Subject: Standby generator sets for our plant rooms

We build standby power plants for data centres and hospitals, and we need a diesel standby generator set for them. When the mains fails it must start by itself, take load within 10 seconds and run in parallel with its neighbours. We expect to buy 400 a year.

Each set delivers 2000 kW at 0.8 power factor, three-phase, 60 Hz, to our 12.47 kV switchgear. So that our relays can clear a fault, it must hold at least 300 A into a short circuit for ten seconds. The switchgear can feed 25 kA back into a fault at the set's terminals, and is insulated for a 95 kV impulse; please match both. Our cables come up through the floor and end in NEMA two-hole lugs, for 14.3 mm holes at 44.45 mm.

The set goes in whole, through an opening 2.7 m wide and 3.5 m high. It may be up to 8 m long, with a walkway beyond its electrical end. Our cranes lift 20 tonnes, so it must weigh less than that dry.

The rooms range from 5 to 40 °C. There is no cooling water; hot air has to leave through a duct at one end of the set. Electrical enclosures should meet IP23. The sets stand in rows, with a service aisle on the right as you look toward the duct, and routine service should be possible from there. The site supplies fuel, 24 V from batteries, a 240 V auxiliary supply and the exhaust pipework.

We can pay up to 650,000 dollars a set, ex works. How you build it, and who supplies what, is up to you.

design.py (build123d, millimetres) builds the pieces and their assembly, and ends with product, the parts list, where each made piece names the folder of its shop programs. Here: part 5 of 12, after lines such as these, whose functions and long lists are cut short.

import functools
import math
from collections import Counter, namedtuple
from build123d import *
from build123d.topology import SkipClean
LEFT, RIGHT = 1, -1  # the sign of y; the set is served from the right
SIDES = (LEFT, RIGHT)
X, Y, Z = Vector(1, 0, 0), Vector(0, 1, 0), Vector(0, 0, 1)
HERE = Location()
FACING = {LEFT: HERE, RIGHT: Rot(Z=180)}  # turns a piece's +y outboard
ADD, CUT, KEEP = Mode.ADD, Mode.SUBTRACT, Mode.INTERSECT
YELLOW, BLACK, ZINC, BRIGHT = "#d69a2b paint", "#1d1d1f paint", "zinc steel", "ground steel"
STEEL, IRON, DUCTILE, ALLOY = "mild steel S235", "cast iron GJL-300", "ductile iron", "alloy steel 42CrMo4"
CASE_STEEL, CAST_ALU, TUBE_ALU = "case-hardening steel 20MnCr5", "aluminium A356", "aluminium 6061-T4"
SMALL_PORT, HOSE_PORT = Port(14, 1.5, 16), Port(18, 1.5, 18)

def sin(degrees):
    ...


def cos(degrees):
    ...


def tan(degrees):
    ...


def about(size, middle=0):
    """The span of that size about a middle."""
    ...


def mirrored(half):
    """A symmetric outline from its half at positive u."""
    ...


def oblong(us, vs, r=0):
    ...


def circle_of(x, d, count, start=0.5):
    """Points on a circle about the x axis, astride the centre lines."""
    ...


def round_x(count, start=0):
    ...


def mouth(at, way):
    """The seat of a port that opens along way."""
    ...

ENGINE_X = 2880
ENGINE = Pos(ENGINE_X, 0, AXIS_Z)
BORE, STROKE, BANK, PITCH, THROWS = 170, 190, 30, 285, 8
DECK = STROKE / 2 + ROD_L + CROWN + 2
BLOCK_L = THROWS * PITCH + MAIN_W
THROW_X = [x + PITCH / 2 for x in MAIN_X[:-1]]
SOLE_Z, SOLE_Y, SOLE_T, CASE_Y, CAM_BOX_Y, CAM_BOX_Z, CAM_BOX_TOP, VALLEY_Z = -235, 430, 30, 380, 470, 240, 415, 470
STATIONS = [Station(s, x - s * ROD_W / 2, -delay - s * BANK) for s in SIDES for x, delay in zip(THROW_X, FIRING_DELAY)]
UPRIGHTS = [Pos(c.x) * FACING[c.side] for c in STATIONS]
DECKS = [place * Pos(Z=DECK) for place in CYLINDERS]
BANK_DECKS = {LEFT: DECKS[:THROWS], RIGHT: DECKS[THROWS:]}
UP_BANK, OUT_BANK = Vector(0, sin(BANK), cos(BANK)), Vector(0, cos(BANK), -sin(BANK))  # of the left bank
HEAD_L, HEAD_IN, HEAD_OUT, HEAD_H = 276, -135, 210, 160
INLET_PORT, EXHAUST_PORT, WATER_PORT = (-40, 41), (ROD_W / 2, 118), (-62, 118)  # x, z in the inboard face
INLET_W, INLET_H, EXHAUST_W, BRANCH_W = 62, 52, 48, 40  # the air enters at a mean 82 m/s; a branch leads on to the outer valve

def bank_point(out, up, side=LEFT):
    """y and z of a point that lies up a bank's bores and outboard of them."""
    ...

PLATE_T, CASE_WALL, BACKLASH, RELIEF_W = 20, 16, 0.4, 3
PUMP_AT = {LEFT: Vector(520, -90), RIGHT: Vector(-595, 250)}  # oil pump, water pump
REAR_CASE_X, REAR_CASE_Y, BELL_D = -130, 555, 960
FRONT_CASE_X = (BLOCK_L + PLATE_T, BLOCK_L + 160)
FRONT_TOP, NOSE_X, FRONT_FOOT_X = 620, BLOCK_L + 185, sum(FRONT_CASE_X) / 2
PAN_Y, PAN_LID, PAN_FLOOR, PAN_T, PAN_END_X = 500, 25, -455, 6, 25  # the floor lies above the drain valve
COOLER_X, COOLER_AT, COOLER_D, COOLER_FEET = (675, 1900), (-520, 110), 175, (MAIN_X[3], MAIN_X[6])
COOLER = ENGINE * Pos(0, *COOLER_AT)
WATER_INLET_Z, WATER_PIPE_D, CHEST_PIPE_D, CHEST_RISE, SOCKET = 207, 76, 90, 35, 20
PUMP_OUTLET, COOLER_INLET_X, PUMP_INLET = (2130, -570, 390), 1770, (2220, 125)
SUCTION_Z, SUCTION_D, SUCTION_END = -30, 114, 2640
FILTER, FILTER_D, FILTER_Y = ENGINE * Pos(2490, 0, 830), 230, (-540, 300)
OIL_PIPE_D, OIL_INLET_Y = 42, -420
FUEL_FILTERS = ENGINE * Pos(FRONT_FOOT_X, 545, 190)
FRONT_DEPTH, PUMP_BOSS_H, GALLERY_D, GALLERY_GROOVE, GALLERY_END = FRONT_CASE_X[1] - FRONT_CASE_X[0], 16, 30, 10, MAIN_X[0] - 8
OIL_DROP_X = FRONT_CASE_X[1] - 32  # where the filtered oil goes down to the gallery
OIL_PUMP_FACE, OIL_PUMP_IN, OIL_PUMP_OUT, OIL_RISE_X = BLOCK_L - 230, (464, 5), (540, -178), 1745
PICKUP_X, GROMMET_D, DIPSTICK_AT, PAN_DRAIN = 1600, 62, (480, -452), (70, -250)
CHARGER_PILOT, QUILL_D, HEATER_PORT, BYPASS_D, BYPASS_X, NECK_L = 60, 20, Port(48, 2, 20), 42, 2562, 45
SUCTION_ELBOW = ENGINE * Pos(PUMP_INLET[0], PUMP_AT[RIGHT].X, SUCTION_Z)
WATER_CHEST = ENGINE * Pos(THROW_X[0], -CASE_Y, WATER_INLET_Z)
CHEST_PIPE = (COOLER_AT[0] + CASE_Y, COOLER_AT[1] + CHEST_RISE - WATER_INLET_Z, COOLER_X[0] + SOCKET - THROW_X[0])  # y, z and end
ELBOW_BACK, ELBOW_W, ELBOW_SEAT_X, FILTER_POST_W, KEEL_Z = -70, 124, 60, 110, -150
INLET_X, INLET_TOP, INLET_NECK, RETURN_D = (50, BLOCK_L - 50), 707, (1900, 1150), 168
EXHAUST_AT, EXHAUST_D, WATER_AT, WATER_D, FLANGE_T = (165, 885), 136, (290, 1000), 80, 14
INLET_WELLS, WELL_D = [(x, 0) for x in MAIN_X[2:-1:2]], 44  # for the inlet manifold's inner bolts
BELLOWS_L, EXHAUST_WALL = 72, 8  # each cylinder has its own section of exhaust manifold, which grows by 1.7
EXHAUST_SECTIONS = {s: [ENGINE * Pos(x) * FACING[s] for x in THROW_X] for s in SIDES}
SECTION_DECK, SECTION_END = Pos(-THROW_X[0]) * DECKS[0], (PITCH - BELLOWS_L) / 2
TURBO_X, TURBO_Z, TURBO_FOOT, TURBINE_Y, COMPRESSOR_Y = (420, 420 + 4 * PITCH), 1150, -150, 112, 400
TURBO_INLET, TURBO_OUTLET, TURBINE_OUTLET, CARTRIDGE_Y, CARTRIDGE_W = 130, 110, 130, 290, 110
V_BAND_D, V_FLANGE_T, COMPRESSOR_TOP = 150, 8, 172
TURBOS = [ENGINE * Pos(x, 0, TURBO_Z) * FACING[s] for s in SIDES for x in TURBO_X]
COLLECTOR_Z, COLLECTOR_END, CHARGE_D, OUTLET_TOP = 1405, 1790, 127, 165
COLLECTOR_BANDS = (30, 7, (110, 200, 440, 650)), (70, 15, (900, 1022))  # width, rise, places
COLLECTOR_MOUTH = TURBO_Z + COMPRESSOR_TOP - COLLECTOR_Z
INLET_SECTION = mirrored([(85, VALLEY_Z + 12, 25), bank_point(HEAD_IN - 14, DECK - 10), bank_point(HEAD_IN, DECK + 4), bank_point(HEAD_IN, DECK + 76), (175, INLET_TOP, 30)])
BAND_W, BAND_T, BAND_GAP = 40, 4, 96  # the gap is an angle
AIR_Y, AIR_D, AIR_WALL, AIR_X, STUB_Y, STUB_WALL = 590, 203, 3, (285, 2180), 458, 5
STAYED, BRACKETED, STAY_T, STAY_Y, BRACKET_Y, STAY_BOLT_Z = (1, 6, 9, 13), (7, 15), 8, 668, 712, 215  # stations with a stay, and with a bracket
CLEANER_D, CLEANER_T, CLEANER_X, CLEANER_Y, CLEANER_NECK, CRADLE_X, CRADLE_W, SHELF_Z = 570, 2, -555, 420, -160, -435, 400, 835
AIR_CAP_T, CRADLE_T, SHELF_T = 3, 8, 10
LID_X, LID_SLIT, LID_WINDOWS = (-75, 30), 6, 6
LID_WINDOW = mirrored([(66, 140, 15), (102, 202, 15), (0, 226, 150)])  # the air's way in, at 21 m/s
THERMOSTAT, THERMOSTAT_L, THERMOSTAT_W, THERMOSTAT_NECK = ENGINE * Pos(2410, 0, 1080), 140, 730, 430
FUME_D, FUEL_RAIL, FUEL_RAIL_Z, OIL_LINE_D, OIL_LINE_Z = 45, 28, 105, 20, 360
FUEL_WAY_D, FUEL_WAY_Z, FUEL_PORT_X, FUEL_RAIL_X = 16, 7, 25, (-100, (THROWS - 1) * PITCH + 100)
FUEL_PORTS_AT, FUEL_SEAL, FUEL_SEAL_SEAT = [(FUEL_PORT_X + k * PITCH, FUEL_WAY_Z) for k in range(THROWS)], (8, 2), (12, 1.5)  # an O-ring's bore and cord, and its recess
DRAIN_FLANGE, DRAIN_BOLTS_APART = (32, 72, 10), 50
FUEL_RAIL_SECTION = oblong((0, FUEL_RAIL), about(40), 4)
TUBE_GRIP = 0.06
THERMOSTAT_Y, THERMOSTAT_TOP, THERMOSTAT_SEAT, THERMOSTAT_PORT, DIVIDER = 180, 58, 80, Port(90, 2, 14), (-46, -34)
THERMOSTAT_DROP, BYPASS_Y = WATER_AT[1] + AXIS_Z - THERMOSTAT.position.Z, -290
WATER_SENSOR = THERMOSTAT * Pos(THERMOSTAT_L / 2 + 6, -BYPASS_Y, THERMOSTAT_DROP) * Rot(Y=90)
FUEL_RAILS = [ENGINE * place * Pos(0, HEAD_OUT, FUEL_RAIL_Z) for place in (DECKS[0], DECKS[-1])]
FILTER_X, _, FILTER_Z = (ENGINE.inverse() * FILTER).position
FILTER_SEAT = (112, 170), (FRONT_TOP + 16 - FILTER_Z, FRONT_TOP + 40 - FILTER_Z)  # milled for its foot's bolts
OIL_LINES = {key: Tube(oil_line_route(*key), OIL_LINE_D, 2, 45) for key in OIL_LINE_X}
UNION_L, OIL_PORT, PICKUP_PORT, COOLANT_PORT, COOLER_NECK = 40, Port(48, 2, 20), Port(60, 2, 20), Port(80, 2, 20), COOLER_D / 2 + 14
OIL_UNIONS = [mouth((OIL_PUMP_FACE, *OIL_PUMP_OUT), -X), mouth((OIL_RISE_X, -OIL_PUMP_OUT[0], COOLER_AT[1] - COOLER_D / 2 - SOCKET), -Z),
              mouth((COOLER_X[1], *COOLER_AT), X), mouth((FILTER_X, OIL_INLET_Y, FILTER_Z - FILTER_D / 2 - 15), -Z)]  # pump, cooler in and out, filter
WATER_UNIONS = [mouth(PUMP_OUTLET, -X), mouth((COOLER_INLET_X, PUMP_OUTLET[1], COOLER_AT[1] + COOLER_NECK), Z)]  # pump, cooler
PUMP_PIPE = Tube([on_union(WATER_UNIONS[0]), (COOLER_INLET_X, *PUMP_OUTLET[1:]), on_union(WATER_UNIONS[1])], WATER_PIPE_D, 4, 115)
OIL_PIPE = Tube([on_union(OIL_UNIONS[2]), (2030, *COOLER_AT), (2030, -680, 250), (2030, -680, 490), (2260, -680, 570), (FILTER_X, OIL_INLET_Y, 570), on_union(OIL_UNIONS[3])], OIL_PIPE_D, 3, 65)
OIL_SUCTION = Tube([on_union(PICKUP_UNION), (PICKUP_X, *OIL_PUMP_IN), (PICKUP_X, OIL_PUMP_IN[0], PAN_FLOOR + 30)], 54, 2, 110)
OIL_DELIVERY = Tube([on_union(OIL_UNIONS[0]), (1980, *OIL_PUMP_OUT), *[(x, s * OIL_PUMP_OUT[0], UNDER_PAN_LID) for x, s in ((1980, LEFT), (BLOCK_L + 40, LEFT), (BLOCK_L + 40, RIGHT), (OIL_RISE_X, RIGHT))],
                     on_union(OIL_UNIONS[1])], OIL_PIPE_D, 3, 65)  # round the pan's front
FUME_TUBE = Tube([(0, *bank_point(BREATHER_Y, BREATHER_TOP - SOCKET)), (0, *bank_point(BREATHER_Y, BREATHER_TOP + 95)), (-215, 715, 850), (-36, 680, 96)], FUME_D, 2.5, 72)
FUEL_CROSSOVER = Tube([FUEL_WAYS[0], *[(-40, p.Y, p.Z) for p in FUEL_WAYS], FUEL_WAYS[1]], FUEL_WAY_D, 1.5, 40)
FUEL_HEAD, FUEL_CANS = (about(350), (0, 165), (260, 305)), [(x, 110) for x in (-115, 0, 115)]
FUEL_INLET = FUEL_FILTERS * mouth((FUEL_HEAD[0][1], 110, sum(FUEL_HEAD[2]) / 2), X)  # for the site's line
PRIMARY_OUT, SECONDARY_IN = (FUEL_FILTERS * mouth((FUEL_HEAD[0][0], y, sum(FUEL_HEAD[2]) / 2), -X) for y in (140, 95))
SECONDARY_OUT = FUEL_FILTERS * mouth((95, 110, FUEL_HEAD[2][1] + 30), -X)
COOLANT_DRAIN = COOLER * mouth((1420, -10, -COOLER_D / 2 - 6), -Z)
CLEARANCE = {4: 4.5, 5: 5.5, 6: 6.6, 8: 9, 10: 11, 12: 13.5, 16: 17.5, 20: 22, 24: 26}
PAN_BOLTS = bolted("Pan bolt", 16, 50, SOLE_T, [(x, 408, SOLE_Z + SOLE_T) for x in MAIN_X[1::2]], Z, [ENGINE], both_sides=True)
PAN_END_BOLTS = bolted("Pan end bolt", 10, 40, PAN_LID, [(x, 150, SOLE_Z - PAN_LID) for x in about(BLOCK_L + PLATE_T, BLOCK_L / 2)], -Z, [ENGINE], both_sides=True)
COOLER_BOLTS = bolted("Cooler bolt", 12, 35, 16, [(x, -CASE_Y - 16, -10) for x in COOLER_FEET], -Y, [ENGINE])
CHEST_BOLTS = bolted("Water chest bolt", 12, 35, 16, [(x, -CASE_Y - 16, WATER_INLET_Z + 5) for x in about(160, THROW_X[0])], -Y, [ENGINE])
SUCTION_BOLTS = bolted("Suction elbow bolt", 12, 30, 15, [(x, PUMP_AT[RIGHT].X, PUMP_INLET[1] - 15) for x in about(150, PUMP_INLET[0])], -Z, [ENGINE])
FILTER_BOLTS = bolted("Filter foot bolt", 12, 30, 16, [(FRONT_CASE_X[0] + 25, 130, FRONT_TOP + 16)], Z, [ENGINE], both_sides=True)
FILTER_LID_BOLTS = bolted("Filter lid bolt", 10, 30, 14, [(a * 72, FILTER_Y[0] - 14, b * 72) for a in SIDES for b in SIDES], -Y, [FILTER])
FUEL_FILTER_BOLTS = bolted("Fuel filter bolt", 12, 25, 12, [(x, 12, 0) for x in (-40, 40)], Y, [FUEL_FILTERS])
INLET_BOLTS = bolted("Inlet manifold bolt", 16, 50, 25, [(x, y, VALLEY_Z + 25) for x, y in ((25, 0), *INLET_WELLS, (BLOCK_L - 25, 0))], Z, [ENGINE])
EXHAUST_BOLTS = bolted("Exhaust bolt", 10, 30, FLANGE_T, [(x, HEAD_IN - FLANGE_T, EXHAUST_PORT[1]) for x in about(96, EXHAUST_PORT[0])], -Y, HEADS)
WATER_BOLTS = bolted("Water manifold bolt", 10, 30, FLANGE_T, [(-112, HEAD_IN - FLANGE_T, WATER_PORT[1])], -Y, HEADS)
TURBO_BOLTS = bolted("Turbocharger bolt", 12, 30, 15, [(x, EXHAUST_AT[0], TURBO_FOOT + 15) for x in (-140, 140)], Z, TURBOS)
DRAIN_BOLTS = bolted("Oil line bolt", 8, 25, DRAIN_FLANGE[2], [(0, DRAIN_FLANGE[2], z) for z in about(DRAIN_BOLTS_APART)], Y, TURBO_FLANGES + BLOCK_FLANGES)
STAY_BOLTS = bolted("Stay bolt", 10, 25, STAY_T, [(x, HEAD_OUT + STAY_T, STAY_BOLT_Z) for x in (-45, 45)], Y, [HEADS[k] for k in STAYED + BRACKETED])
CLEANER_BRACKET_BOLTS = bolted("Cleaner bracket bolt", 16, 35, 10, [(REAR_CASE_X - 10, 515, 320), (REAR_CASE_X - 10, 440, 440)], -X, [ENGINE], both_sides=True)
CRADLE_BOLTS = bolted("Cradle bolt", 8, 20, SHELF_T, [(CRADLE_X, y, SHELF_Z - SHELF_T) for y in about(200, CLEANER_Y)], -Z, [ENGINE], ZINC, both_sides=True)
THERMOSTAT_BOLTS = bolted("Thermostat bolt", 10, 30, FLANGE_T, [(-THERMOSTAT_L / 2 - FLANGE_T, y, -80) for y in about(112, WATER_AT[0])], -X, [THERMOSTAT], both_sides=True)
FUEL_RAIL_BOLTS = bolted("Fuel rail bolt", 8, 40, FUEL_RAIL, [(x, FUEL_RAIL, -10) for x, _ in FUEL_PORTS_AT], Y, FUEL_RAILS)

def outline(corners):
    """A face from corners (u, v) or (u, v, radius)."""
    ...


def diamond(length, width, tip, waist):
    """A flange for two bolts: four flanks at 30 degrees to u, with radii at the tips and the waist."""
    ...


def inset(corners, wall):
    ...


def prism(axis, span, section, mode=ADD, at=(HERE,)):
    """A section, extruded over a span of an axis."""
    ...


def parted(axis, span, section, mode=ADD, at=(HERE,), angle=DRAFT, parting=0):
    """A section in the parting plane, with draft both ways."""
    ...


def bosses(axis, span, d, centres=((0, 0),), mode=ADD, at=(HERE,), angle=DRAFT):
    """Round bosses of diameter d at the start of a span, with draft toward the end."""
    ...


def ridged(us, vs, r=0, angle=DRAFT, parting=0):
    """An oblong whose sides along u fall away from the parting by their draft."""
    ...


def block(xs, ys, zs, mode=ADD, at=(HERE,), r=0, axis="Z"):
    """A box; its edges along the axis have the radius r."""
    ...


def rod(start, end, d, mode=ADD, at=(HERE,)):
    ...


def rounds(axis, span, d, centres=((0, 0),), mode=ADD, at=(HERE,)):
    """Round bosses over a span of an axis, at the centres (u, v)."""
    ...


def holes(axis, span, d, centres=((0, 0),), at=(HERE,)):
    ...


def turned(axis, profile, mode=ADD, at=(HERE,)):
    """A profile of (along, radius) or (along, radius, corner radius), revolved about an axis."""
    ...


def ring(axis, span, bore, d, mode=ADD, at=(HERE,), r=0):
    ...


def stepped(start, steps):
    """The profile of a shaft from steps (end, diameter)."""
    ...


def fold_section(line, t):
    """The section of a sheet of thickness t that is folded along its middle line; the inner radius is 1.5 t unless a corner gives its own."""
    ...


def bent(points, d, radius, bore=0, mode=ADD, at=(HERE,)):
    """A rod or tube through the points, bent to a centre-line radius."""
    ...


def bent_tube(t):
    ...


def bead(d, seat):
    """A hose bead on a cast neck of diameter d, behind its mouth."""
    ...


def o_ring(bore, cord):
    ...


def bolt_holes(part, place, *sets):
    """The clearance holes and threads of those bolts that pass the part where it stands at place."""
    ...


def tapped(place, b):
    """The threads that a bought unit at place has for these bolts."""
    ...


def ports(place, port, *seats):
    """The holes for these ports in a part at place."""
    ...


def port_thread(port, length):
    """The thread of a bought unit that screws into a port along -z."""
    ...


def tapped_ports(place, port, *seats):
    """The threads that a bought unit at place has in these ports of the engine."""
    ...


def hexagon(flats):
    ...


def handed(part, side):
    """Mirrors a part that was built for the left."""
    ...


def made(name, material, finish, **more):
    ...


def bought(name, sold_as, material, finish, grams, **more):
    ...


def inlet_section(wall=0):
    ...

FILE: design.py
def suction_elbow_casting():
    top, end, neck = PUMP_INLET[1] - SUCTION_Z, SUCTION_END - PUMP_INLET[0], BYPASS_X - PUMP_INLET[0]
    rows = [(ELBOW_BACK, 0), (116, 0), (124, 7), (136, 7), (144, 0), (neck - 16, 0), (neck - 8, 7), (neck + 4, 7), (neck + 20, -16)]  # x, and how far it swells there
    with BuildPart() as part:
        add(loft([Pos(x) * (Plane.YZ * outline(ridged(about(ELBOW_W + 2 * swell), about(ELBOW_W + 2 * swell), 28 + swell, 2.5))) for x, swell in rows], ruled=True, mode=Mode.PRIVATE))
        rounds("X", (0, end), SUCTION_D)
        rounds("Z", (0, top), 100)
        rounds("Z", (0, ELBOW_W / 2 + 10 + NECK_L), BYPASS_D, [(neck, 0)])
        prism("Z", (top - 18, top), diamond(184, 112, 17, 56))
        prism("X", about(200), mirrored([(0, top - 18), (56, top - 16.5), (56, top - 19)]), CUT)
        rounds("Z", (0, top), 100)
        holes("X", (ELBOW_BACK + HEATER_PORT.depth, end), SUCTION_D - 14)
        holes("Z", (0, top), 80)
    return part.part


@made("Suction elbow", IRON, YELLOW)
def make_suction_elbow():
    top = PUMP_INLET[1] - SUCTION_Z
    with BuildPart() as part:
        add(suction_elbow_casting())
        holes("X", (ELBOW_BACK, 0), HEATER_PORT.d)
        holes("Z", (0, ELBOW_W), BYPASS_D - 12, [(BYPASS_X - PUMP_INLET[0], 0)])
        block((ELBOW_SEAT_X, 100), about(ELBOW_W), (top - 22, top - SUCTION_BOLTS.grip), CUT, FACING.values())
        bolt_holes(part, SUCTION_ELBOW, SUCTION_BOLTS)
    return part.part


@bought("Jacket heater", "screw-in jacket water heater M48 x 2, 240 V 6 kW, with thermostat and thermal cut-out", "stainless steel 304", YELLOW, 2300, threads=port_thread(HEATER_PORT, 18))
def make_jacket_heater():
    with BuildPart() as part:
        turned("Z", stepped(-18, [(0, HEATER_PORT.d), (16, 56), (70, 76)]))
        prism("Z", (0, 16), hexagon(60))
        bent([(0, -13, -18), (0, -13, -400), (0, 13, -400), (0, 13, -18)], 8, 12, at=[Pos(x) for x in about(14)])
    return part.part


@bought("Oil cooler", "shell-and-tube oil cooler 175 x 1225, 250 kW", STEEL, YELLOW, 75000,
        threads=tapped_ports(COOLER, OIL_PORT, *OIL_UNIONS[1:3]) + tapped_ports(COOLER, COOLANT_PORT, WATER_UNIONS[1]))
def make_oil_cooler():
    (rear, front), r, wall = COOLER_X, COOLER_D / 2, -CASE_Y - COOLER_AT[0]
    water, oil = PUMP_OUTLET[1] - COOLER_AT[0], -OIL_PUMP_OUT[0] - COOLER_AT[0]
    with BuildPart() as part:
        turned("X", [(rear, 0), (rear, r + 4, -5), (rear + 60, r + 4), (rear + 60, r + 14), (rear + 90, r + 14), (rear + 90, r + 4), (rear + 170, r + 4), (rear + 170, r + 10),
                     (rear + 190, r + 10), (rear + 190, r), (front - 220, r), (front - 220, r + 12), (front - 190, r + 12), (front - 190, r + 2), (front, r + 2, -15), (front, 0)])
        rounds("Z", (0, COOLER_NECK), COOLANT_PORT.d + 18, [(COOLER_INLET_X, water)])
        rounds("Z", (-r - SOCKET, 0), OIL_PORT.d + 18, [(OIL_RISE_X, oil)])
        rounds("Z", (0, r + 28), 56, [(rear + 130, 0)])  # bypass valve
        prism("X", about(30), [(0, 0), (wall, 0), (wall, -140), (wall - 16, -140), (wall - 16, -95, 8), (0, -70)], at=[Pos(x) for x in COOLER_FEET])
        rounds("Z", (-20, 0), 30, at=[COOLER.inverse() * COOLANT_DRAIN])
        ports(COOLER, SMALL_PORT._replace(depth=r + CHEST_RISE), COOLANT_DRAIN)
        holes("X", (rear, COOLER_INLET_X + 40), 70, [(0, CHEST_RISE)])  # the tube bundle's way
        holes("X", (rear, rear + SOCKET), CHEST_PIPE_D, [(0, CHEST_RISE)])
        turned("Z", stepped(10, [(COOLER_NECK - COOLANT_PORT.depth, 66), (COOLER_NECK, COOLANT_PORT.d)]), CUT, [Pos(COOLER_INLET_X, water)])
        rod((COOLER_INLET_X, water, CHEST_RISE + 4), (COOLER_INLET_X, 0, CHEST_RISE + 4), 56, CUT)
        turned("Z", stepped(-r - SOCKET, [(OIL_PORT.depth - r - SOCKET, OIL_PORT.d), (-24, OIL_PIPE_D - 6)]), CUT, [Pos(OIL_RISE_X, oil)])
        bent([(OIL_RISE_X, oil, -42), (front - 90, oil, -42), (front - 45, 0, 0), (front, 0, 0)], OIL_PIPE_D - 8, 30, mode=CUT)  # the oil's way round the tubes
        ports(COOLER, OIL_PORT, ENGINE * OIL_UNIONS[2])
        bolt_holes(part, COOLER, COOLER_BOLTS)
    return part.part


def water_chest_casting():
    y, z, end = CHEST_PIPE
    section = [(0, 28), (y - 52, 28, 45), (y - 54, z), (y - 52, z - 52, 45), (y + 52, z - 52, 45), (y + 54, z), (y + 53, -28, 10), (0, -28)]
    with BuildPart() as part:
        prism("X", about(128), section)
        parted("Z", (z - 60, 40), oblong(about(128), (y - 70, 20)), KEEP, parting=z)
        block(about(190), (-16, 0), about(56), r=14, axis="Y")
        r = CHEST_PIPE_D / 2
        turned("X", [(0, 0), (0, r), (62, r), (66, r + 11), (88, r + 11), (92, r + 2), (end, r + 2), (end, 0)], at=[Pos(0, y, z)])
        prism("X", about(100), [(0, 14), (y - 40, 14, 33), (y - 40, z - 40, 33), (y + 40, z - 40, 33), (y + 40, -14, 20), (0, -14)], CUT)
        holes("X", (0, end), CHEST_PIPE_D - 14, [(y, z)])
    return part.part


@made("Water chest", IRON, YELLOW)
def make_water_chest():
    """Leads the coolant from the oil cooler into the block."""
    y, z, end = CHEST_PIPE
    with BuildPart() as part:
        add(water_chest_casting())
        ring("X", (end - SOCKET - 2, end), CHEST_PIPE_D - 0.05, CHEST_PIPE_D + 10, CUT, [Pos(0, y, z)])
        bolt_holes(part, WATER_CHEST, CHEST_BOLTS)
    return part.part


def union(port, tube, flats):
    with BuildPart() as part:
        turned("Z", stepped(4 - port.depth, [(UNION_L - 4, port.d), (UNION_L, tube.d + 2)]))
        for span in ((0, 11), (14, UNION_L - 4)):
            prism("Z", span, hexagon(flats))
        holes("Z", (-port.depth, UNION_L), tube.d - 2 * tube.wall)
    return part.part


@bought("Oil union", "screw-in pipe union M48 x 2 with O-ring face seal and weld nipple 42", STEEL, YELLOW, 650, threads=port_thread(OIL_PORT, OIL_PORT.depth - 4))
def make_oil_union():
    return union(OIL_PORT, OIL_PIPE, 60)


@bought("Pickup union", "screw-in pipe union M60 x 2 with O-ring face seal and weld nipple 54", STEEL, YELLOW, 750, threads=port_thread(PICKUP_PORT, PICKUP_PORT.depth - 4))
def make_pickup_union():
    return union(PICKUP_PORT, OIL_SUCTION, 70)


@bought("Water union", "screw-in pipe union M80 x 2 with O-ring face seal and weld nipple 76", STEEL, YELLOW, 1350, threads=port_thread(COOLANT_PORT, COOLANT_PORT.depth - 4))
def make_water_union():
    return union(COOLANT_PORT, PUMP_PIPE, 95)


@bought("Pipe clamp", "two-bolt pipe clamp 42 with weld foot", STEEL, YELLOW, 330)
def make_pipe_clamp():
    with BuildPart() as part:
        block(about(30), (PAN_Y - OIL_PUMP_OUT[0], 0), about(40))
        block(about(30), about(12), about(OIL_PIPE_D + 44))
        rounds("X", about(30), OIL_PIPE_D + 6)
        prism("Y", (6, 10), hexagon(10), at=[Pos(Z=z) for z in about(OIL_PIPE_D + 26)])
        holes("X", about(30), OIL_PIPE_D)
    return part.part


@bought("Pickup grommet", "pipe grommet 54 x 62 x 25", "rubber FKM", "black rubber", 70)
def make_pickup_grommet():
    """It seals the suction pipe in the pan's lid, and lets it swing clear of the pump."""
    with BuildPart() as part:
        turned("Z", stepped(-PAN_LID, [(0, GROMMET_D + 0.8), (4, GROMMET_D + 5)]))
        holes("Z", (-PAN_LID, 4), OIL_SUCTION.d - 0.8)
    return part.part


@made("Pump pipe", STEEL, YELLOW)
def make_pump_pipe():
    return bent_tube(PUMP_PIPE)


@made("Oil suction pipe", STEEL, YELLOW)
def make_oil_suction_pipe():
    return bent_tube(OIL_SUCTION)


@made("Oil delivery pipe", STEEL, YELLOW)
def make_oil_delivery_pipe():
    return bent_tube(OIL_DELIVERY)


@made("Oil pipe", STEEL, YELLOW)
def make_oil_pipe():
    return bent_tube(OIL_PIPE)


def oil_filter_housing_casting():
    (lid, end), r = FILTER_Y, FILTER_D / 2
    x, z = FRONT_CASE_X[0] - FILTER_X, FRONT_TOP - FILTER_Z
    keel = [(0, end - 20, 0), (0, end + 45, 0), (0, end + 45, KEEL_Z), (0, -14, KEEL_Z)]  # clean oil, from the element's middle back to the foot
    with BuildPart() as part:
        turned("Y", [(lid, 0), (lid, r + 3), (lid + 28, r + 3), (lid + 40, r - 12), (end - 3, r - 12, 40), (end, 0)])
        parted("X", (x, 28), oblong(about(320), (z - 20, z + 20.5), 6), angle=1)
        parted("X", (x + 55, 28), oblong(about(FILTER_POST_W + 4), (z, -60)), angle=1)
        split(bisect_by=Plane.XY.offset(z))
        rounds("Z", (-r - 15, 0), OIL_PORT.d + 18, [(0, OIL_INLET_Y)])
        bent(keel, 54, 45)
        turned("Y", [(lid, 0), (lid, r - 26), (end - 16, r - 26, -8), (end - 16, 0)], CUT)
        bent(keel, 36, 45, mode=CUT)
    return part.part


@made("Oil filter housing", CAST_ALU, YELLOW)
def make_oil_filter_housing():
    r = FILTER_D / 2
    with BuildPart() as part:
        add(oil_filter_housing_casting())
        turned("Z", stepped(-r - 15, [(-r - 13 + OIL_PORT.depth, OIL_PORT.d), (0, OIL_PIPE_D - 6)]), CUT, [Pos(Y=OIL_INLET_Y)])
        holes("Z", (FRONT_TOP - FILTER_Z, KEEL_Z), GALLERY_D - 2, [(OIL_DROP_X - FILTER_X, 0)])
        block(about(FILTER_D + 20), *FILTER_SEAT, CUT, FACING.values())
        bolt_holes(part, FILTER, FILTER_BOLTS, FILTER_LID_BOLTS)
    return part.part


def oil_filter_lid_casting():
    r = FILTER_D / 2 + 3
    with BuildPart() as part:
        turned("Y", [(0, 0), (0, r), (-14, r - 0.5), (-14, 88), (-28, 62), (-28, 34), (-12, 30), (-12, 0)])
    return part.part


@made("Oil filter lid", CAST_ALU, YELLOW)
def make_oil_filter_lid():
    with BuildPart() as part:
        add(oil_filter_lid_casting())
        bolt_holes(part, FILTER * Pos(Y=FILTER_Y[0]), FILTER_LID_BOLTS)
    return part.part


@bought("Oil filter element", "oil filter element 160 x 824, 20 micron", "kraft paper", "white paper", 4200)
def make_oil_filter_element():
    length = FILTER_Y[1] - FILTER_Y[0] - 16
    with BuildPart() as part:
        ring("Y", (0, length), 70, 160)
        ring("Y", (0, 8), 70, FILTER_D - 52.4, at=[HERE, Pos(Y=length - 20)])
    return part.part


@bought("Fuel filters", "fuel filter head with primary and two secondary cans and priming pump, 2 micron", "aluminium A380", YELLOW, 11000)
def make_fuel_filters():
    (low, top), cans = FUEL_HEAD[2], [Pos(*at) for at in FUEL_CANS]
    with BuildPart() as part:
        block(about(120), (0, 12), (-25, low))
        block(*FUEL_HEAD, r=14)
        turned("Z", [(low, 0), (low, 52), (low - 230, 52, -10), (low - 230, 0)], at=cans)
        turned("Z", stepped(top, [(top + 65, 44), (top + 80, 14), (top + 100, 50)]), at=cans[:1])
        block(about(40), about(36), (top, top + 48), at=cans[2:], r=4)  # outlet elbow
        ports(FUEL_FILTERS, HOSE_PORT, FUEL_INLET, PRIMARY_OUT, SECONDARY_IN, SECONDARY_OUT)
        bolt_holes(part, FUEL_FILTERS, FUEL_FILTER_BOLTS)
    return part.part


# ---- Engine: oil pan
@made("Pan lid", STEEL, YELLOW)
def make_pan_lid():
    """It reaches under both gear plates, and is bolted to their edges."""
    span = (-PAN_LID, 0)
    with BuildPart() as part:
        block((-PLATE_T, BLOCK_L + PLATE_T), about(2 * PAN_Y + 30), span, r=20)
        block((50, BLOCK_L - 50), about(2 * CASE_Y - 48), span, CUT, r=40)
        holes("Z", span, GROMMET_D, [(PICKUP_X, OIL_PUMP_IN[0])])
        holes("Z", span, HOSE_PORT.d, [DIPSTICK_AT])
        bolt_holes(part, ENGINE * Pos(Z=SOLE_Z), PAN_BOLTS, PAN_END_BOLTS)
    return part.part

@made("Pan trough", STEEL, YELLOW)
def make_pan_trough():
    y, top = PAN_Y - PAN_T / 2, SOLE_Z - PAN_LID - PAN_FLOOR
    with BuildPart() as part:
        prism("X", (10, BLOCK_L - 10), fold_section([(-y, top), (-y, PAN_T / 2, 30), (y, PAN_T / 2, 30), (y, top)], PAN_T))
        holes("Z", (0, PAN_T), HOSE_PORT.d, [PAN_DRAIN])
    return part.part


@bought("Dipstick", "dipstick with its guide tube, M18 x 1.5, blade 190", STEEL, YELLOW, 350, threads=port_thread(HOSE_PORT, 16))
def make_dipstick():
    with BuildPart() as part:
        turned("Z", stepped(-16, [(0, HOSE_PORT.d), (100, 14), (130, 24)]))
        prism("Z", (0, 12), hexagon(24))
        block(about(8), about(1.5), (-190, 0))
    return part.part


@made("Pan end", STEEL, YELLOW)
def make_pan_end():
    with BuildPart() as part:
        prism("X", about(PAN_T), mirrored([(PAN_Y - PAN_T, PAN_T, 30), (PAN_Y - PAN_T, SOLE_Z - PAN_LID - PAN_FLOOR)]))
    return part.part


# ---- Engine: manifolds
def inlet_manifold_casting():
    x, top = INLET_NECK
    r = RETURN_D / 2
    with BuildPart() as part:
        prism("X", INLET_X, INLET_SECTION)
        block(about(90), about(120), (VALLEY_Z, VALLEY_Z + 25), at=[Pos(end) for end in INLET_X], r=14)
        turned("Z", [(INLET_TOP, 0), (INLET_TOP, r + 10), (INLET_TOP + 10, r), (top, r), (top, 0)], at=[Pos(x)])
        prism("X", (INLET_X[0] + 12, INLET_X[1] - 12), inset(INLET_SECTION, 12), CUT)
        bead(RETURN_D, Pos(x, 0, top))
        holes("Z", (INLET_TOP - 20, top), RETURN_D - 20, [(x, 0)])
        prism("Y", (HEAD_IN - 30, HEAD_IN), inlet_section(), CUT, DECKS)
        rounds("Z", (VALLEY_Z, INLET_TOP), WELL_D + 20, INLET_WELLS)
        holes("Z", (VALLEY_Z + INLET_BOLTS.grip, INLET_TOP), WELL_D, INLET_WELLS)
    return part.part


@made("Inlet manifold", CAST_ALU, YELLOW)
def make_inlet_manifold():
    with BuildPart() as part:
        add(inlet_manifold_casting())
        bolt_holes(part, ENGINE, INLET_BOLTS)
    return part.part


def cast_duct(line, x, size, radius, mode, at):
    """A square duct along a middle line of (y, z)."""
    prism("X", about(size, x), fold_section([(y, z, radius - size / 2) for y, z in line], size), mode, at)


def exhaust_casting(closed=0, turbo=0):
    """One cylinder's section; four feed a turbine. closed names the end that is shut, turbo the bank whose turbocharger it carries."""
    (x, z), head, pad = EXHAUST_PORT, [SECTION_DECK], TURBO_Z + TURBO_FOOT
    log, riser = Vector(0, *EXHAUST_AT), turbo * (TURBO_X[0] - THROW_X[1])
    branch = [(HEAD_IN, z), (HEAD_IN - 50, z), (log.dot(OUT_BANK), log.dot(UP_BANK) - DECK)]
    with BuildPart() as part:
        block(about(124, x), (HEAD_IN - FLANGE_T, HEAD_IN), about(74, z), at=head, r=20, axis="Y")
        if turbo:
            block(about(320, riser), about(110, EXHAUST_AT[0]), (pad - 18, pad), r=24)
        back = SECTION_END - V_FLANGE_T
        turned("X", [(back - 3, 0), (back - 3, EXHAUST_D / 2 - 1), (back, V_BAND_D / 2), (SECTION_END, V_BAND_D / 2), (SECTION_END, 0)], at=[Pos(log) * FACING[s] for s in SIDES if s != closed])
        for wall, mode in ((0, ADD), (EXHAUST_WALL, CUT)):
            r = EXHAUST_D / 2 - wall
            rear, front = ([(s * (78 - wall), 0), (s * (75 - wall), r, wall / 2 - 20)] if s == closed else [(s * SECTION_END, 0), (s * SECTION_END, r)] for s in (-1, 1))
            turned("X", rear + front[::-1], mode, [Pos(log)])
            cast_duct(branch, x, EXHAUST_W + 16 - 2 * wall, 60, mode, head)
            if turbo:
                rounds("Z", (EXHAUST_AT[1], pad), 96 - 2 * wall, [(riser, EXHAUST_AT[0])], mode)
    return part.part


def exhaust_section(place, closed=0, turbo=0):
    """Its open ends are faced, and have flanges for the V-bands of the bellows."""
    with BuildPart() as part:
        add(exhaust_casting(closed, turbo))
        bolt_holes(part, place, EXHAUST_BOLTS, TURBO_BOLTS)
    return part.part


@made("Left exhaust manifold", DUCTILE, YELLOW)
def make_left_exhaust_manifold():
    return exhaust_section(EXHAUST_SECTIONS[LEFT][1], turbo=LEFT)


@made("Right exhaust manifold", DUCTILE, YELLOW)
def make_right_exhaust_manifold():
    return exhaust_section(EXHAUST_SECTIONS[RIGHT][1], turbo=RIGHT)


@made("Exhaust tee", DUCTILE, YELLOW)
def make_exhaust_tee():
    return exhaust_section(EXHAUST_SECTIONS[LEFT][2])


@made("Left exhaust end", DUCTILE, YELLOW)
def make_left_exhaust_end():
    """Left, as seen from outboard."""
    return exhaust_section(EXHAUST_SECTIONS[LEFT][3], closed=LEFT)


@made("Right exhaust end", DUCTILE, YELLOW)
def make_right_exhaust_end():
    return exhaust_section(EXHAUST_SECTIONS[LEFT][0], closed=RIGHT)


@bought("Exhaust bellows", "two-ply exhaust bellows 120 x 72, stroke 6, with V-flanges 150", "stainless steel 316", "stainless steel", 1150)
def make_exhaust_bellows():
    bore, folds = EXHAUST_D - 2 * EXHAUST_WALL, [Pos(x) for x in (-14, 0, 14)]
    with BuildPart() as part:
        rounds("X", about(BELLOWS_L), bore + 3)
        rounds("X", about(V_FLANGE_T), V_BAND_D, at=[Pos(x) for x in about(BELLOWS_L - V_FLANGE_T)])
        rounds("X", about(9), bore + 26, at=folds)
        holes("X", about(BELLOWS_L), bore)
        holes("X", about(6), bore + 23, at=folds)
    return part.part


def water_manifold_casting(side):
    """Takes the coolant from a bank's eight heads to the thermostats."""
    (x, z), heads, log = WATER_PORT, BANK_DECKS[side], Vector(0, *WATER_AT)
    leg = [(HEAD_IN, z), (HEAD_IN - 42, z), (HEAD_IN - 42, 300), (log.dot(OUT_BANK), log.dot(UP_BANK) - DECK)]
    centre, end = (side * WATER_AT[0], WATER_AT[1]), THERMOSTAT.position.X - ENGINE_X - THERMOSTAT_L / 2
    axis = [Pos(0, *centre) * Rot(X=-90)]
    with BuildPart() as part:
        turned("X", [(36, 0), (40, WATER_D / 2, -4), (end, WATER_D / 2), (end, 0)], at=axis)
        block((end - FLANGE_T, end), about(140, centre[0]), about(90, WATER_AT[1]), r=25, axis="X")
        block((-126, -38), (HEAD_IN - FLANGE_T, HEAD_IN), about(48, z), at=heads, r=16, axis="Y")
        cast_duct(leg, x, 34, 24, ADD, heads)
        turned("X", stepped(50, [(end, WATER_D - 18)]), CUT, axis)
        cast_duct(leg, x, 22, 24, CUT, heads)
    return part.part


def water_manifold(side):
    with BuildPart() as part:
        add(water_manifold_casting(side))
        bolt_holes(part, ENGINE, WATER_BOLTS, THERMOSTAT_BOLTS)
    return part.part


@made("Left water manifold", IRON, YELLOW)
def make_left_water_manifold():
    return water_manifold(LEFT)


@made("Right water manifold", IRON, YELLOW)
def make_right_water_manifold():
    return water_manifold(RIGHT)


def thermostat_housing_casting():
    """The manifolds fill the lower chamber, which the bypass always drains; the thermostats let the coolant up to the radiator's two necks."""
    back, front = about(THERMOSTAT_L)
    pods = [(0, s * THERMOSTAT_Y) for s in SIDES]
    with BuildPart() as part:
        parted("X", (back, front), oblong(about(THERMOSTAT_W + 2), (THERMOSTAT_DROP - 50, THERMOSTAT_TOP - 2), 25), angle=1)
        rounds("Y", about(2 * THERMOSTAT_NECK), WATER_PIPE_D)
        rounds("Z", (0, THERMOSTAT_TOP), THERMOSTAT_PORT.d + 24, pods)
        bosses("X", (front, front + NECK_L + 5), BYPASS_D + 5, [(BYPASS_Y, THERMOSTAT_DROP)])
        bosses("X", (front, front + 6), 36, [(-BYPASS_Y, THERMOSTAT_DROP)], angle=5)
        for zs in ((THERMOSTAT_DROP - 38, DIVIDER[0]), (DIVIDER[1], THERMOSTAT_TOP - THERMOSTAT_PORT.depth)):
            block((back + 12, front - 10), about(THERMOSTAT_W - 20), zs, CUT, r=15, axis="X")
        block((back, back + 26), about(140), about(76, THERMOSTAT_DROP), at=[Pos(Y=s * WATER_AT[0]) for s in SIDES])  # takes the manifolds' bolts
        holes("Y", about(2 * THERMOSTAT_NECK), WATER_PIPE_D - 14)
        holes("X", (back, 0), WATER_D - 18, [(s * WATER_AT[0], THERMOSTAT_DROP) for s in SIDES])
        holes("Z", DIVIDER, THERMOSTAT_SEAT - 8, pods)
    return part.part


@bought("Thermostat", "screw-in wax thermostat M90 x 2, seat 80, opens at 83 C", "brass CW617N", YELLOW, 1400, threads=port_thread(THERMOSTAT_PORT, THERMOSTAT_PORT.depth))
def make_thermostat():
    low, high = (z - THERMOSTAT_TOP for z in DIVIDER)
    with BuildPart() as part:
        turned("Z", stepped(low - 45, [(low - 17, 22), (low - 14, 70), (-THERMOSTAT_PORT.depth, 8), (0, THERMOSTAT_PORT.d), (6, THERMOSTAT_PORT.d + 14)]))
        prism("Z", (6, 20), hexagon(46))
        ring("Z", (low, high), THERMOSTAT_SEAT - 14, THERMOSTAT_SEAT - 0.1)
        block(about(10), (34, 38), (high, 0), at=FACING.values())
    return part.part


@bought("Bypass hose", "moulded coolant hose 42 x 1400 with two band clamps", "rubber EPDM", YELLOW, 1300)
def make_bypass_hose():
    """From the thermostat housing to the water pump's suction"""
    top, foot = Vector(THERMOSTAT.position.X - ENGINE_X + THERMOSTAT_L / 2 + 5, BYPASS_Y, WATER_AT[1]), Vector(BYPASS_X, PUMP_AT[RIGHT].X, SUCTION_Z + ELBOW_W / 2 + 12)
    with BuildPart() as part:
        bent([top, (2680, top.Y, top.Z), (2680, -480, 760), (foot.X, foot.Y, 440), foot], BYPASS_D + 10, 90, BYPASS_D - 0.6)
        ring("Z", (12, 28), BYPASS_D + 6, BYPASS_D + 13, at=[Pos(top) * Rot(Y=90), Pos(foot)])
    return part.part


@made("Thermostat housing", IRON, YELLOW)
def make_thermostat_housing():
    front = THERMOSTAT_L / 2
    with BuildPart() as part:
        add(thermostat_housing_casting())
        turned("Z", stepped(DIVIDER[0], [(0, THERMOSTAT_SEAT), (THERMOSTAT_TOP, THERMOSTAT_PORT.d)]), CUT, [Pos(Y=s * THERMOSTAT_Y) for s in SIDES])
        ring("X", (front + 5, front + NECK_L + 5), BYPASS_D, BYPASS_D + 10, CUT, [Pos(0, BYPASS_Y, THERMOSTAT_DROP)])
        holes("X", (front - 12, front + NECK_L + 5), BYPASS_D - 12, [(BYPASS_Y, THERMOSTAT_DROP)])
        holes("Z", (-20, 0), SMALL_PORT.d, at=[THERMOSTAT.inverse() * WATER_SENSOR])
        bolt_holes(part, THERMOSTAT, THERMOSTAT_BOLTS)
    return part.part


@made("Fuel crossover", STEEL, YELLOW)
def make_fuel_crossover():
    return bent_tube(FUEL_CROSSOVER)


@made("Fuel rail", STEEL, YELLOW)
def make_fuel_rail():
    """The fuel runs back through the left rail and forward through the right, past a sealed port to each injector; steel grows as the heads do."""
    way = [(FUEL_RAIL / 2, FUEL_WAY_Z)]
    with BuildPart() as part:
        prism("X", FUEL_RAIL_X, FUEL_RAIL_SECTION)
        holes("X", FUEL_RAIL_X, FUEL_WAY_D - 3, way)
        holes("X", about(2 * SOCKET), FUEL_WAY_D - TUBE_GRIP, way, [Pos(x) for x in FUEL_RAIL_X])
        holes("Y", (0, FUEL_RAIL / 2), 6, FUEL_PORTS_AT)
        holes("Y", (0, FUEL_SEAL_SEAT[1]), FUEL_SEAL_SEAT[0], FUEL_PORTS_AT)
        bolt_holes(part, FUEL_RAILS[0], FUEL_RAIL_BOLTS)
    return part.part


@bought("Fuel seal", "O-ring 8 x 2", "rubber FKM", "black rubber", 0.2)
def make_fuel_seal():
    return o_ring(*FUEL_SEAL)


@made("Fume tube", STEEL, YELLOW)
def make_fume_tube():
    return bent_tube(FUME_TUBE)


# ---- Engine: turbochargers
TURBO = "turbocharger 0.9 kg/s, pressure ratio 3.4"
DRAIN_THREADS = [thread for k in (0, 1) for thread in tapped(TURBOS[k], DRAIN_BOLTS._replace(seats=DRAIN_BOLTS.seats[2 * k:2 * k + 2]))]  # either face takes the drain


@bought("Turbocharger", TURBO, "cast iron", YELLOW, 42000, threads=DRAIN_THREADS)
def make_turbocharger():
    y, t = COMPRESSOR_Y, TURBINE_Y
    with BuildPart() as part:
        turned("Y", [(t, 0), (t, V_BAND_D / 2), (t + V_FLANGE_T, V_BAND_D / 2), (t + V_FLANGE_T, 122, -24), (t + 118, 122, -26), (t + 118, 50), (y - 62, 50), (y - 62, 110), (y - 55, 110), (y - 55, 162, -28),
                     (y + 55, 162, 52), (y + 55, TURBO_INLET / 2 - 0.1), (y + 84, TURBO_INLET / 2 - 0.1), (y + 84, 0)])
        block(about(CARTRIDGE_W), about(50, CARTRIDGE_Y), about(DRAIN_FLANGE[1]))
        rounds("Z", (TURBO_FOOT, 0), 88, [(0, EXHAUST_AT[0])])
        block(about(320), about(104, EXHAUST_AT[0]), (TURBO_FOOT, TURBO_FOOT + 15), r=24)
        turned("Z", stepped(90, [(COMPRESSOR_TOP - V_FLANGE_T, TURBO_OUTLET - 2), (COMPRESSOR_TOP, V_BAND_D), (200, TURBO_OUTLET - 0.1)]), at=[Pos(Y=y)])
        turned("Y", stepped(t, [(t + 12, TURBINE_OUTLET), (t + 28, 114), (t + 95, 190), (y - 40, 24), (y + 38, 270), (y + 84, 118)]), CUT)
        holes("Z", (TURBO_FOOT, -60), 66, [(0, EXHAUST_AT[0] + 5)])
        holes("Z", (100, 200), 74, [(0, y)])
        holes("X", about(CARTRIDGE_W), SMALL_PORT.d, [(CARTRIDGE_Y, 0)])  # oil, through the bearings
        for place in TURBOS[:2]:
            bolt_holes(part, place, TURBO_BOLTS, DRAIN_BOLTS)
    return part.part


@bought("Turbo rotor", TURBO, "nickel alloy 625", BRIGHT, 3000)
def make_turbo_rotor():
    turbine, compressor = TURBINE_Y + 94.8, COMPRESSOR_Y - 39.8
    with BuildPart() as part:
        rounds("Y", (turbine, compressor), 23.9)
        for back, way in ((turbine, -1), (compressor, 1)):
            turned("Y", [(back, 0), (back, 68), (back + way * 5, 68), (back + way * 18, 22, -10), (back + way * 60, 14), (back + way * 60, 0)])
            prism("X", about(2.5), [(back + way * 2, 8), (back + way * 2, 66), (back + way * 20, 66), (back + way * 56, 52), (back + way * 56, 8)], at=[Rot(Y=45 * k + 10) for k in range(8)])
    return part.part


@bought("V-band clamp", "V-band clamp 150 with T-bolt", "stainless steel 304", YELLOW, 190)
def make_v_band_clamp():
    with BuildPart() as part:
        ring("Z", about(2 * V_FLANGE_T), V_BAND_D, V_BAND_D + 7)
    return part.part


def exhaust_outlet_casting():
    with BuildPart() as part:
        turned("Z", [(-93, 0), (-83, 98, -24), (OUTLET_TOP - 25, 98, -4), (OUTLET_TOP - 20, 140), (OUTLET_TOP, 140), (OUTLET_TOP, 0)])
        rounds("Y", about(2 * TURBINE_Y + 24), V_BAND_D)
        turned("Z", [(-77, 0), (-77, 89, -20), (OUTLET_TOP, 89), (OUTLET_TOP, 0)], CUT)
        holes("Y", about(2 * TURBINE_Y + 24), 114)
    return part.part


@made("Exhaust outlet", DUCTILE, YELLOW)
def make_exhaust_outlet():
    with BuildPart() as part:
        add(exhaust_outlet_casting())
        ring("Y", (TURBINE_Y, TURBINE_Y + 12), TURBINE_OUTLET - 0.1, V_BAND_D + 10, CUT, FACING.values())
        holes("Z", (OUTLET_TOP - 28, OUTLET_TOP), 18, [p[1:] for p in circle_of(0, 240, 8)])  # for the site's exhaust bellows
    return part.part


def charge_collector_casting():
    tee, end, r = TURBO_X[1] - TURBO_X[0], COLLECTOR_END - TURBO_X[0], CHARGE_D / 2
    run, flange = [(0, 0, COLLECTOR_MOUTH), (0, 0, 0), (end, 0, 0)], COLLECTOR_MOUTH + V_FLANGE_T
    with BuildPart() as part:
        bent(run, CHARGE_D, 72)
        rounds("Z", (COLLECTOR_MOUTH, 0), CHARGE_D - 3, [(tee, 0)])
        turned("Z", [(COLLECTOR_MOUTH, 0), (COLLECTOR_MOUTH, V_BAND_D / 2), (flange, V_BAND_D / 2), (flange + 2, r - 4), (flange + 2, 0)], at=[HERE, Pos(tee)])
        for width, rise, places in COLLECTOR_BANDS:
            turned("X", mirrored([(width / 2 + 1, r - 2), (width / 2 - 2, r + rise, -3)]), at=[Pos(x) for x in places])
        bead(CHARGE_D, mouth(run[-1], X))
        bent(run, TURBO_OUTLET - 4, 72, mode=CUT)
        holes("Z", (COLLECTOR_MOUTH, 0), TURBO_OUTLET - 10, [(tee, 0)])
    return part.part


@made("Charge collector", CAST_ALU, YELLOW)
def make_charge_collector():
    with BuildPart() as part:
        add(charge_collector_casting())
        holes("Z", (COLLECTOR_MOUTH, COLLECTOR_MOUTH + 30), TURBO_OUTLET, [(x - TURBO_X[0], 0) for x in TURBO_X])
    return part.part


@made("Left rear oil line", STEEL, YELLOW)
def make_left_rear_oil_line():
    return bent_tube(OIL_LINES[LEFT, TURBO_X[0]])


@made("Left front oil line", STEEL, YELLOW)
def make_left_front_oil_line():
    return bent_tube(OIL_LINES[LEFT, TURBO_X[1]])


@made("Right rear oil line", STEEL, YELLOW)
def make_right_rear_oil_line():
    return bent_tube(OIL_LINES[RIGHT, TURBO_X[0]])


@made("Right front oil line", STEEL, YELLOW)
def make_right_front_oil_line():
    return bent_tube(OIL_LINES[RIGHT, TURBO_X[1]])


@bought("Oil line flange", "weld-on oil drain flange for tube 20, two M8 at 50, with O-ring", STEEL, YELLOW, 130)
def make_oil_line_flange():
    width, length, t = DRAIN_FLANGE
    with BuildPart() as part:
        block(about(width), (0, t), about(length), r=12, axis="Y")
        holes("Y", (0, t), OIL_LINE_D + 0.1)
        holes("Y", (0, t), CLEARANCE[DRAIN_BOLTS.d], [(0, z) for z in about(DRAIN_BOLTS_APART)])
    return part.part


# ---- Engine: air intake
@made("Air pipe", STEEL, YELLOW)
def make_air_pipe():
    with BuildPart() as part:
        ring("X", AIR_X, AIR_D - 2 * AIR_WALL, AIR_D, at=[Rot(X=180)])
        holes("Y", (-AIR_D, 0), TURBO_INLET, [(x, 0) for x in TURBO_X])
    return part.part


@made("Air pipe cap", STEEL, YELLOW)
def make_air_pipe_cap():
    with BuildPart() as part:
        rounds("X", (0, AIR_CAP_T), AIR_D)
    return part.part


@made("Air stub", STEEL, YELLOW)
def make_air_stub():
    with BuildPart() as part:
        ring("Y", (STUB_Y - AIR_Y, 0), TURBO_INLET, TURBO_INLET + 2 * STUB_WALL)
        holes("X", about(AIR_D), AIR_D)
    return part.part


@made("Pipe band", STEEL, YELLOW)
def make_pipe_band():
    with BuildPart() as part:
        ring("X", about(BAND_W), AIR_D, AIR_D + 2 * BAND_T)
        prism("X", about(BAND_W), [(0, 0), *[(-AIR_D, s * AIR_D * tan(BAND_GAP / 2)) for s in SIDES]], CUT)
    return part.part


def stay_section(y, top, toe):
    """From a rocker base's outboard face, upright at y to under top, then inboard to toe."""
    out = HEAD_OUT + STAY_T / 2
    knee = bank_point(out, (y - out * cos(BANK)) / sin(BANK))
    return fold_section([bank_point(out, DECK + STAY_BOLT_Z - 25), knee, (y, top - STAY_T / 2), (toe, top - STAY_T / 2)], STAY_T)


@made("Pipe stay", STEEL, YELLOW)
def make_pipe_stay():
    top = TURBO_Z - AIR_D / 2 - 4
    with BuildPart() as part:
        prism("X", about(220), stay_section(STAY_Y, top, AIR_Y - 30))
        prism("Y", (500, 700), mirrored([(110, 500), (110, 735), (62, top - 25), (62, top)]), KEEP)
        prism("Y", (STAY_Y - 30, 700), mirrored([(80, 745, 8), (38, top - 45, 8)]), CUT)
        bolt_holes(part, ENGINE * UPRIGHTS[STAYED[0]], STAY_BOLTS)
    return part.part


def pipe_bracket(side):
    """Carries the charge pipe, from the foremost rocker base."""
    x = STATIONS[BRACKETED[SIDES.index(side)]].x
    top, lean = COLLECTOR_Z - CHARGE_D / 2, 2300 - x
    with BuildPart() as part:
        prism("X", (-100, 260), stay_section(BRACKET_Y, top, BRACKET_Y - 110))
        prism("Y", (500, 800), [(-80, 500), (80, 500), (80, 820), (lean + 62, top - 25), (lean + 62, top), (lean - 75, top), (lean - 75, top - 25), (-80, 820)], KEEP)
        holes("Y", about(30, BRACKET_Y), 70, [((z - 820) / (top - 845) * (lean - 6), z) for z in (870, 990, 1110, 1230)])
        handed(part, side)
        bolt_holes(part, ENGINE * Pos(x), STAY_BOLTS)
    return part.part


@made("Left pipe bracket", STEEL, BLACK)
def make_left_pipe_bracket():
    return pipe_bracket(LEFT)


@made("Right pipe bracket", STEEL, BLACK)
def make_right_pipe_bracket():
    return pipe_bracket(RIGHT)


@made("Cleaner shell", "steel DC01", YELLOW)
def make_cleaner_shell():
    r, neck, lip = (CLEANER_D - CLEANER_T) / 2, (AIR_D - CLEANER_T) / 2, CLEANER_NECK - CLEANER_X
    with BuildPart() as part:
        turned("X", fold_section([(0, r), (215, r, 50), (275, 170, 40), (280, neck, 12), (lip, neck, 4), (lip, neck - 10)], CLEANER_T))
    return part.part


def cleaner_lid_blank():
    (back, rim), r = LID_X, (CLEANER_D + CLEANER_T) / 2
    with BuildPart() as part:
        turned("X", fold_section([(rim, r), (back, r, 55), (back, 0)], CLEANER_T))
    return part.part


@made("Cleaner lid", "steel DC01", YELLOW)
def make_cleaner_lid():
    """The air comes in through its windows, and its middle keeps the element home; its skirt is slit for the band"""
    with BuildPart() as part:
        add(cleaner_lid_blank())
        prism("X", about(2 * CLEANER_T, LID_X[0]), LID_WINDOW, CUT, round_x(LID_WINDOWS))
        block((0, LID_X[1]), about(LID_SLIT), (0, CLEANER_D), CUT, round_x(4))
    return part.part


@bought("Lid band", "stepped band clamp 574 x 40 with T-bolt", "stainless steel 304", YELLOW, 1200)
def make_lid_band():
    rim, r = LID_X[1], CLEANER_D / 2
    with BuildPart() as part:
        ring("X", (rim - 26, rim + 14), CLEANER_D, CLEANER_D + 2 * CLEANER_T + 3)
        block((rim - 24, rim), (-r - 18, -r - CLEANER_T), about(50))
        holes("X", (0, rim), CLEANER_D + 2 * CLEANER_T)
    return part.part


@bought("Air filter element", "radial-seal air filter element 400 x 394", "kraft paper", "white paper", 7500)
def make_air_filter_element():
    with BuildPart() as part:
        turned("X", [(-74, 0), (-74, 128), (-10, 200), (235, 200), (276.5, 134), (276.5, AIR_D / 2 - CLEANER_T), (320, AIR_D / 2 - CLEANER_T),
                     (320, 92), (225, 92), (225, 120), (-20, 120), (-64, 70), (-64, 0)])
    return part.part


@made("Cleaner cradle", STEEL, YELLOW)
def make_cleaner_cradle():
    y = CRADLE_W / 2
    top = TURBO_Z - SHELF_Z - math.sqrt((CLEANER_D / 2) ** 2 - (y - CRADLE_T / 2) ** 2)
    with BuildPart() as part:
        prism("X", about(140), fold_section([(-y, top), (-y, CRADLE_T / 2), (y, CRADLE_T / 2), (y, top)], CRADLE_T))
        bolt_holes(part, ENGINE * Pos(CRADLE_X, CLEANER_Y, SHELF_Z), CRADLE_BOLTS)
    return part.part


def cleaner_bracket(side):
    knee, shelf = Vector(-SHELF_T / 2, 0, 510), Vector(-215, 0, SHELF_Z - SHELF_T / 2)
    slope, length = Plane(knee, x_dir=Y, z_dir=Y.cross(shelf - knee)).location, (shelf - knee).length
    with BuildPart() as part:
        prism("Y", (190, 680), fold_section([(knee.X, 290), (knee.X, knee.Z), (shelf.X, shelf.Z), (-400, shelf.Z)], SHELF_T))
        prism("X", (-SHELF_T, 0), [(190, 290), (410, 290), (375, 480), (190, 480)], CUT)
        block((-SHELF_T, 0), (552, 680), (290, 480), CUT)
        prism("Z", about(80), [(190, -50), (375, -50), (375, 20), (190, length - 35)], CUT, [slope])
        prism("Z", about(80), [(680, -50), (552, -50), (552, 20), (680, 60)], CUT, [slope])
        handed(part, side)
        bolt_holes(part, ENGINE * Pos(REAR_CASE_X), CLEANER_BRACKET_BOLTS, CRADLE_BOLTS)
    return part.part


@made("Left cleaner bracket", STEEL, YELLOW)
def make_left_cleaner_bracket():
    return cleaner_bracket(LEFT)


@made("Right cleaner bracket", STEEL, YELLOW)
def make_right_cleaner_bracket():
    return cleaner_bracket(RIGHT)


@bought("Intake hose", "moulded intake hose 203, offset 170, with two band clamps", "rubber EPDM", YELLOW, 3400)
def make_intake_hose():
    start, end = Vector(CLEANER_NECK - 70, CLEANER_Y - AIR_Y), X * (AIR_X[0] + 58)
    with BuildPart() as part:
        bent([start, start + X * 130, end - X * 115, end], AIR_D + 12, AIR_D, AIR_D - 0.6)
        ring("X", about(20), AIR_D + 8, AIR_D + 16, at=[Pos(start + X * 22), Pos(end - X * 22)])
        block(about(18), about(50), (AIR_D / 2 + 2, AIR_D / 2 + 20), at=[Pos(start + X * 22), Pos(end - X * 22)])
    return part.part
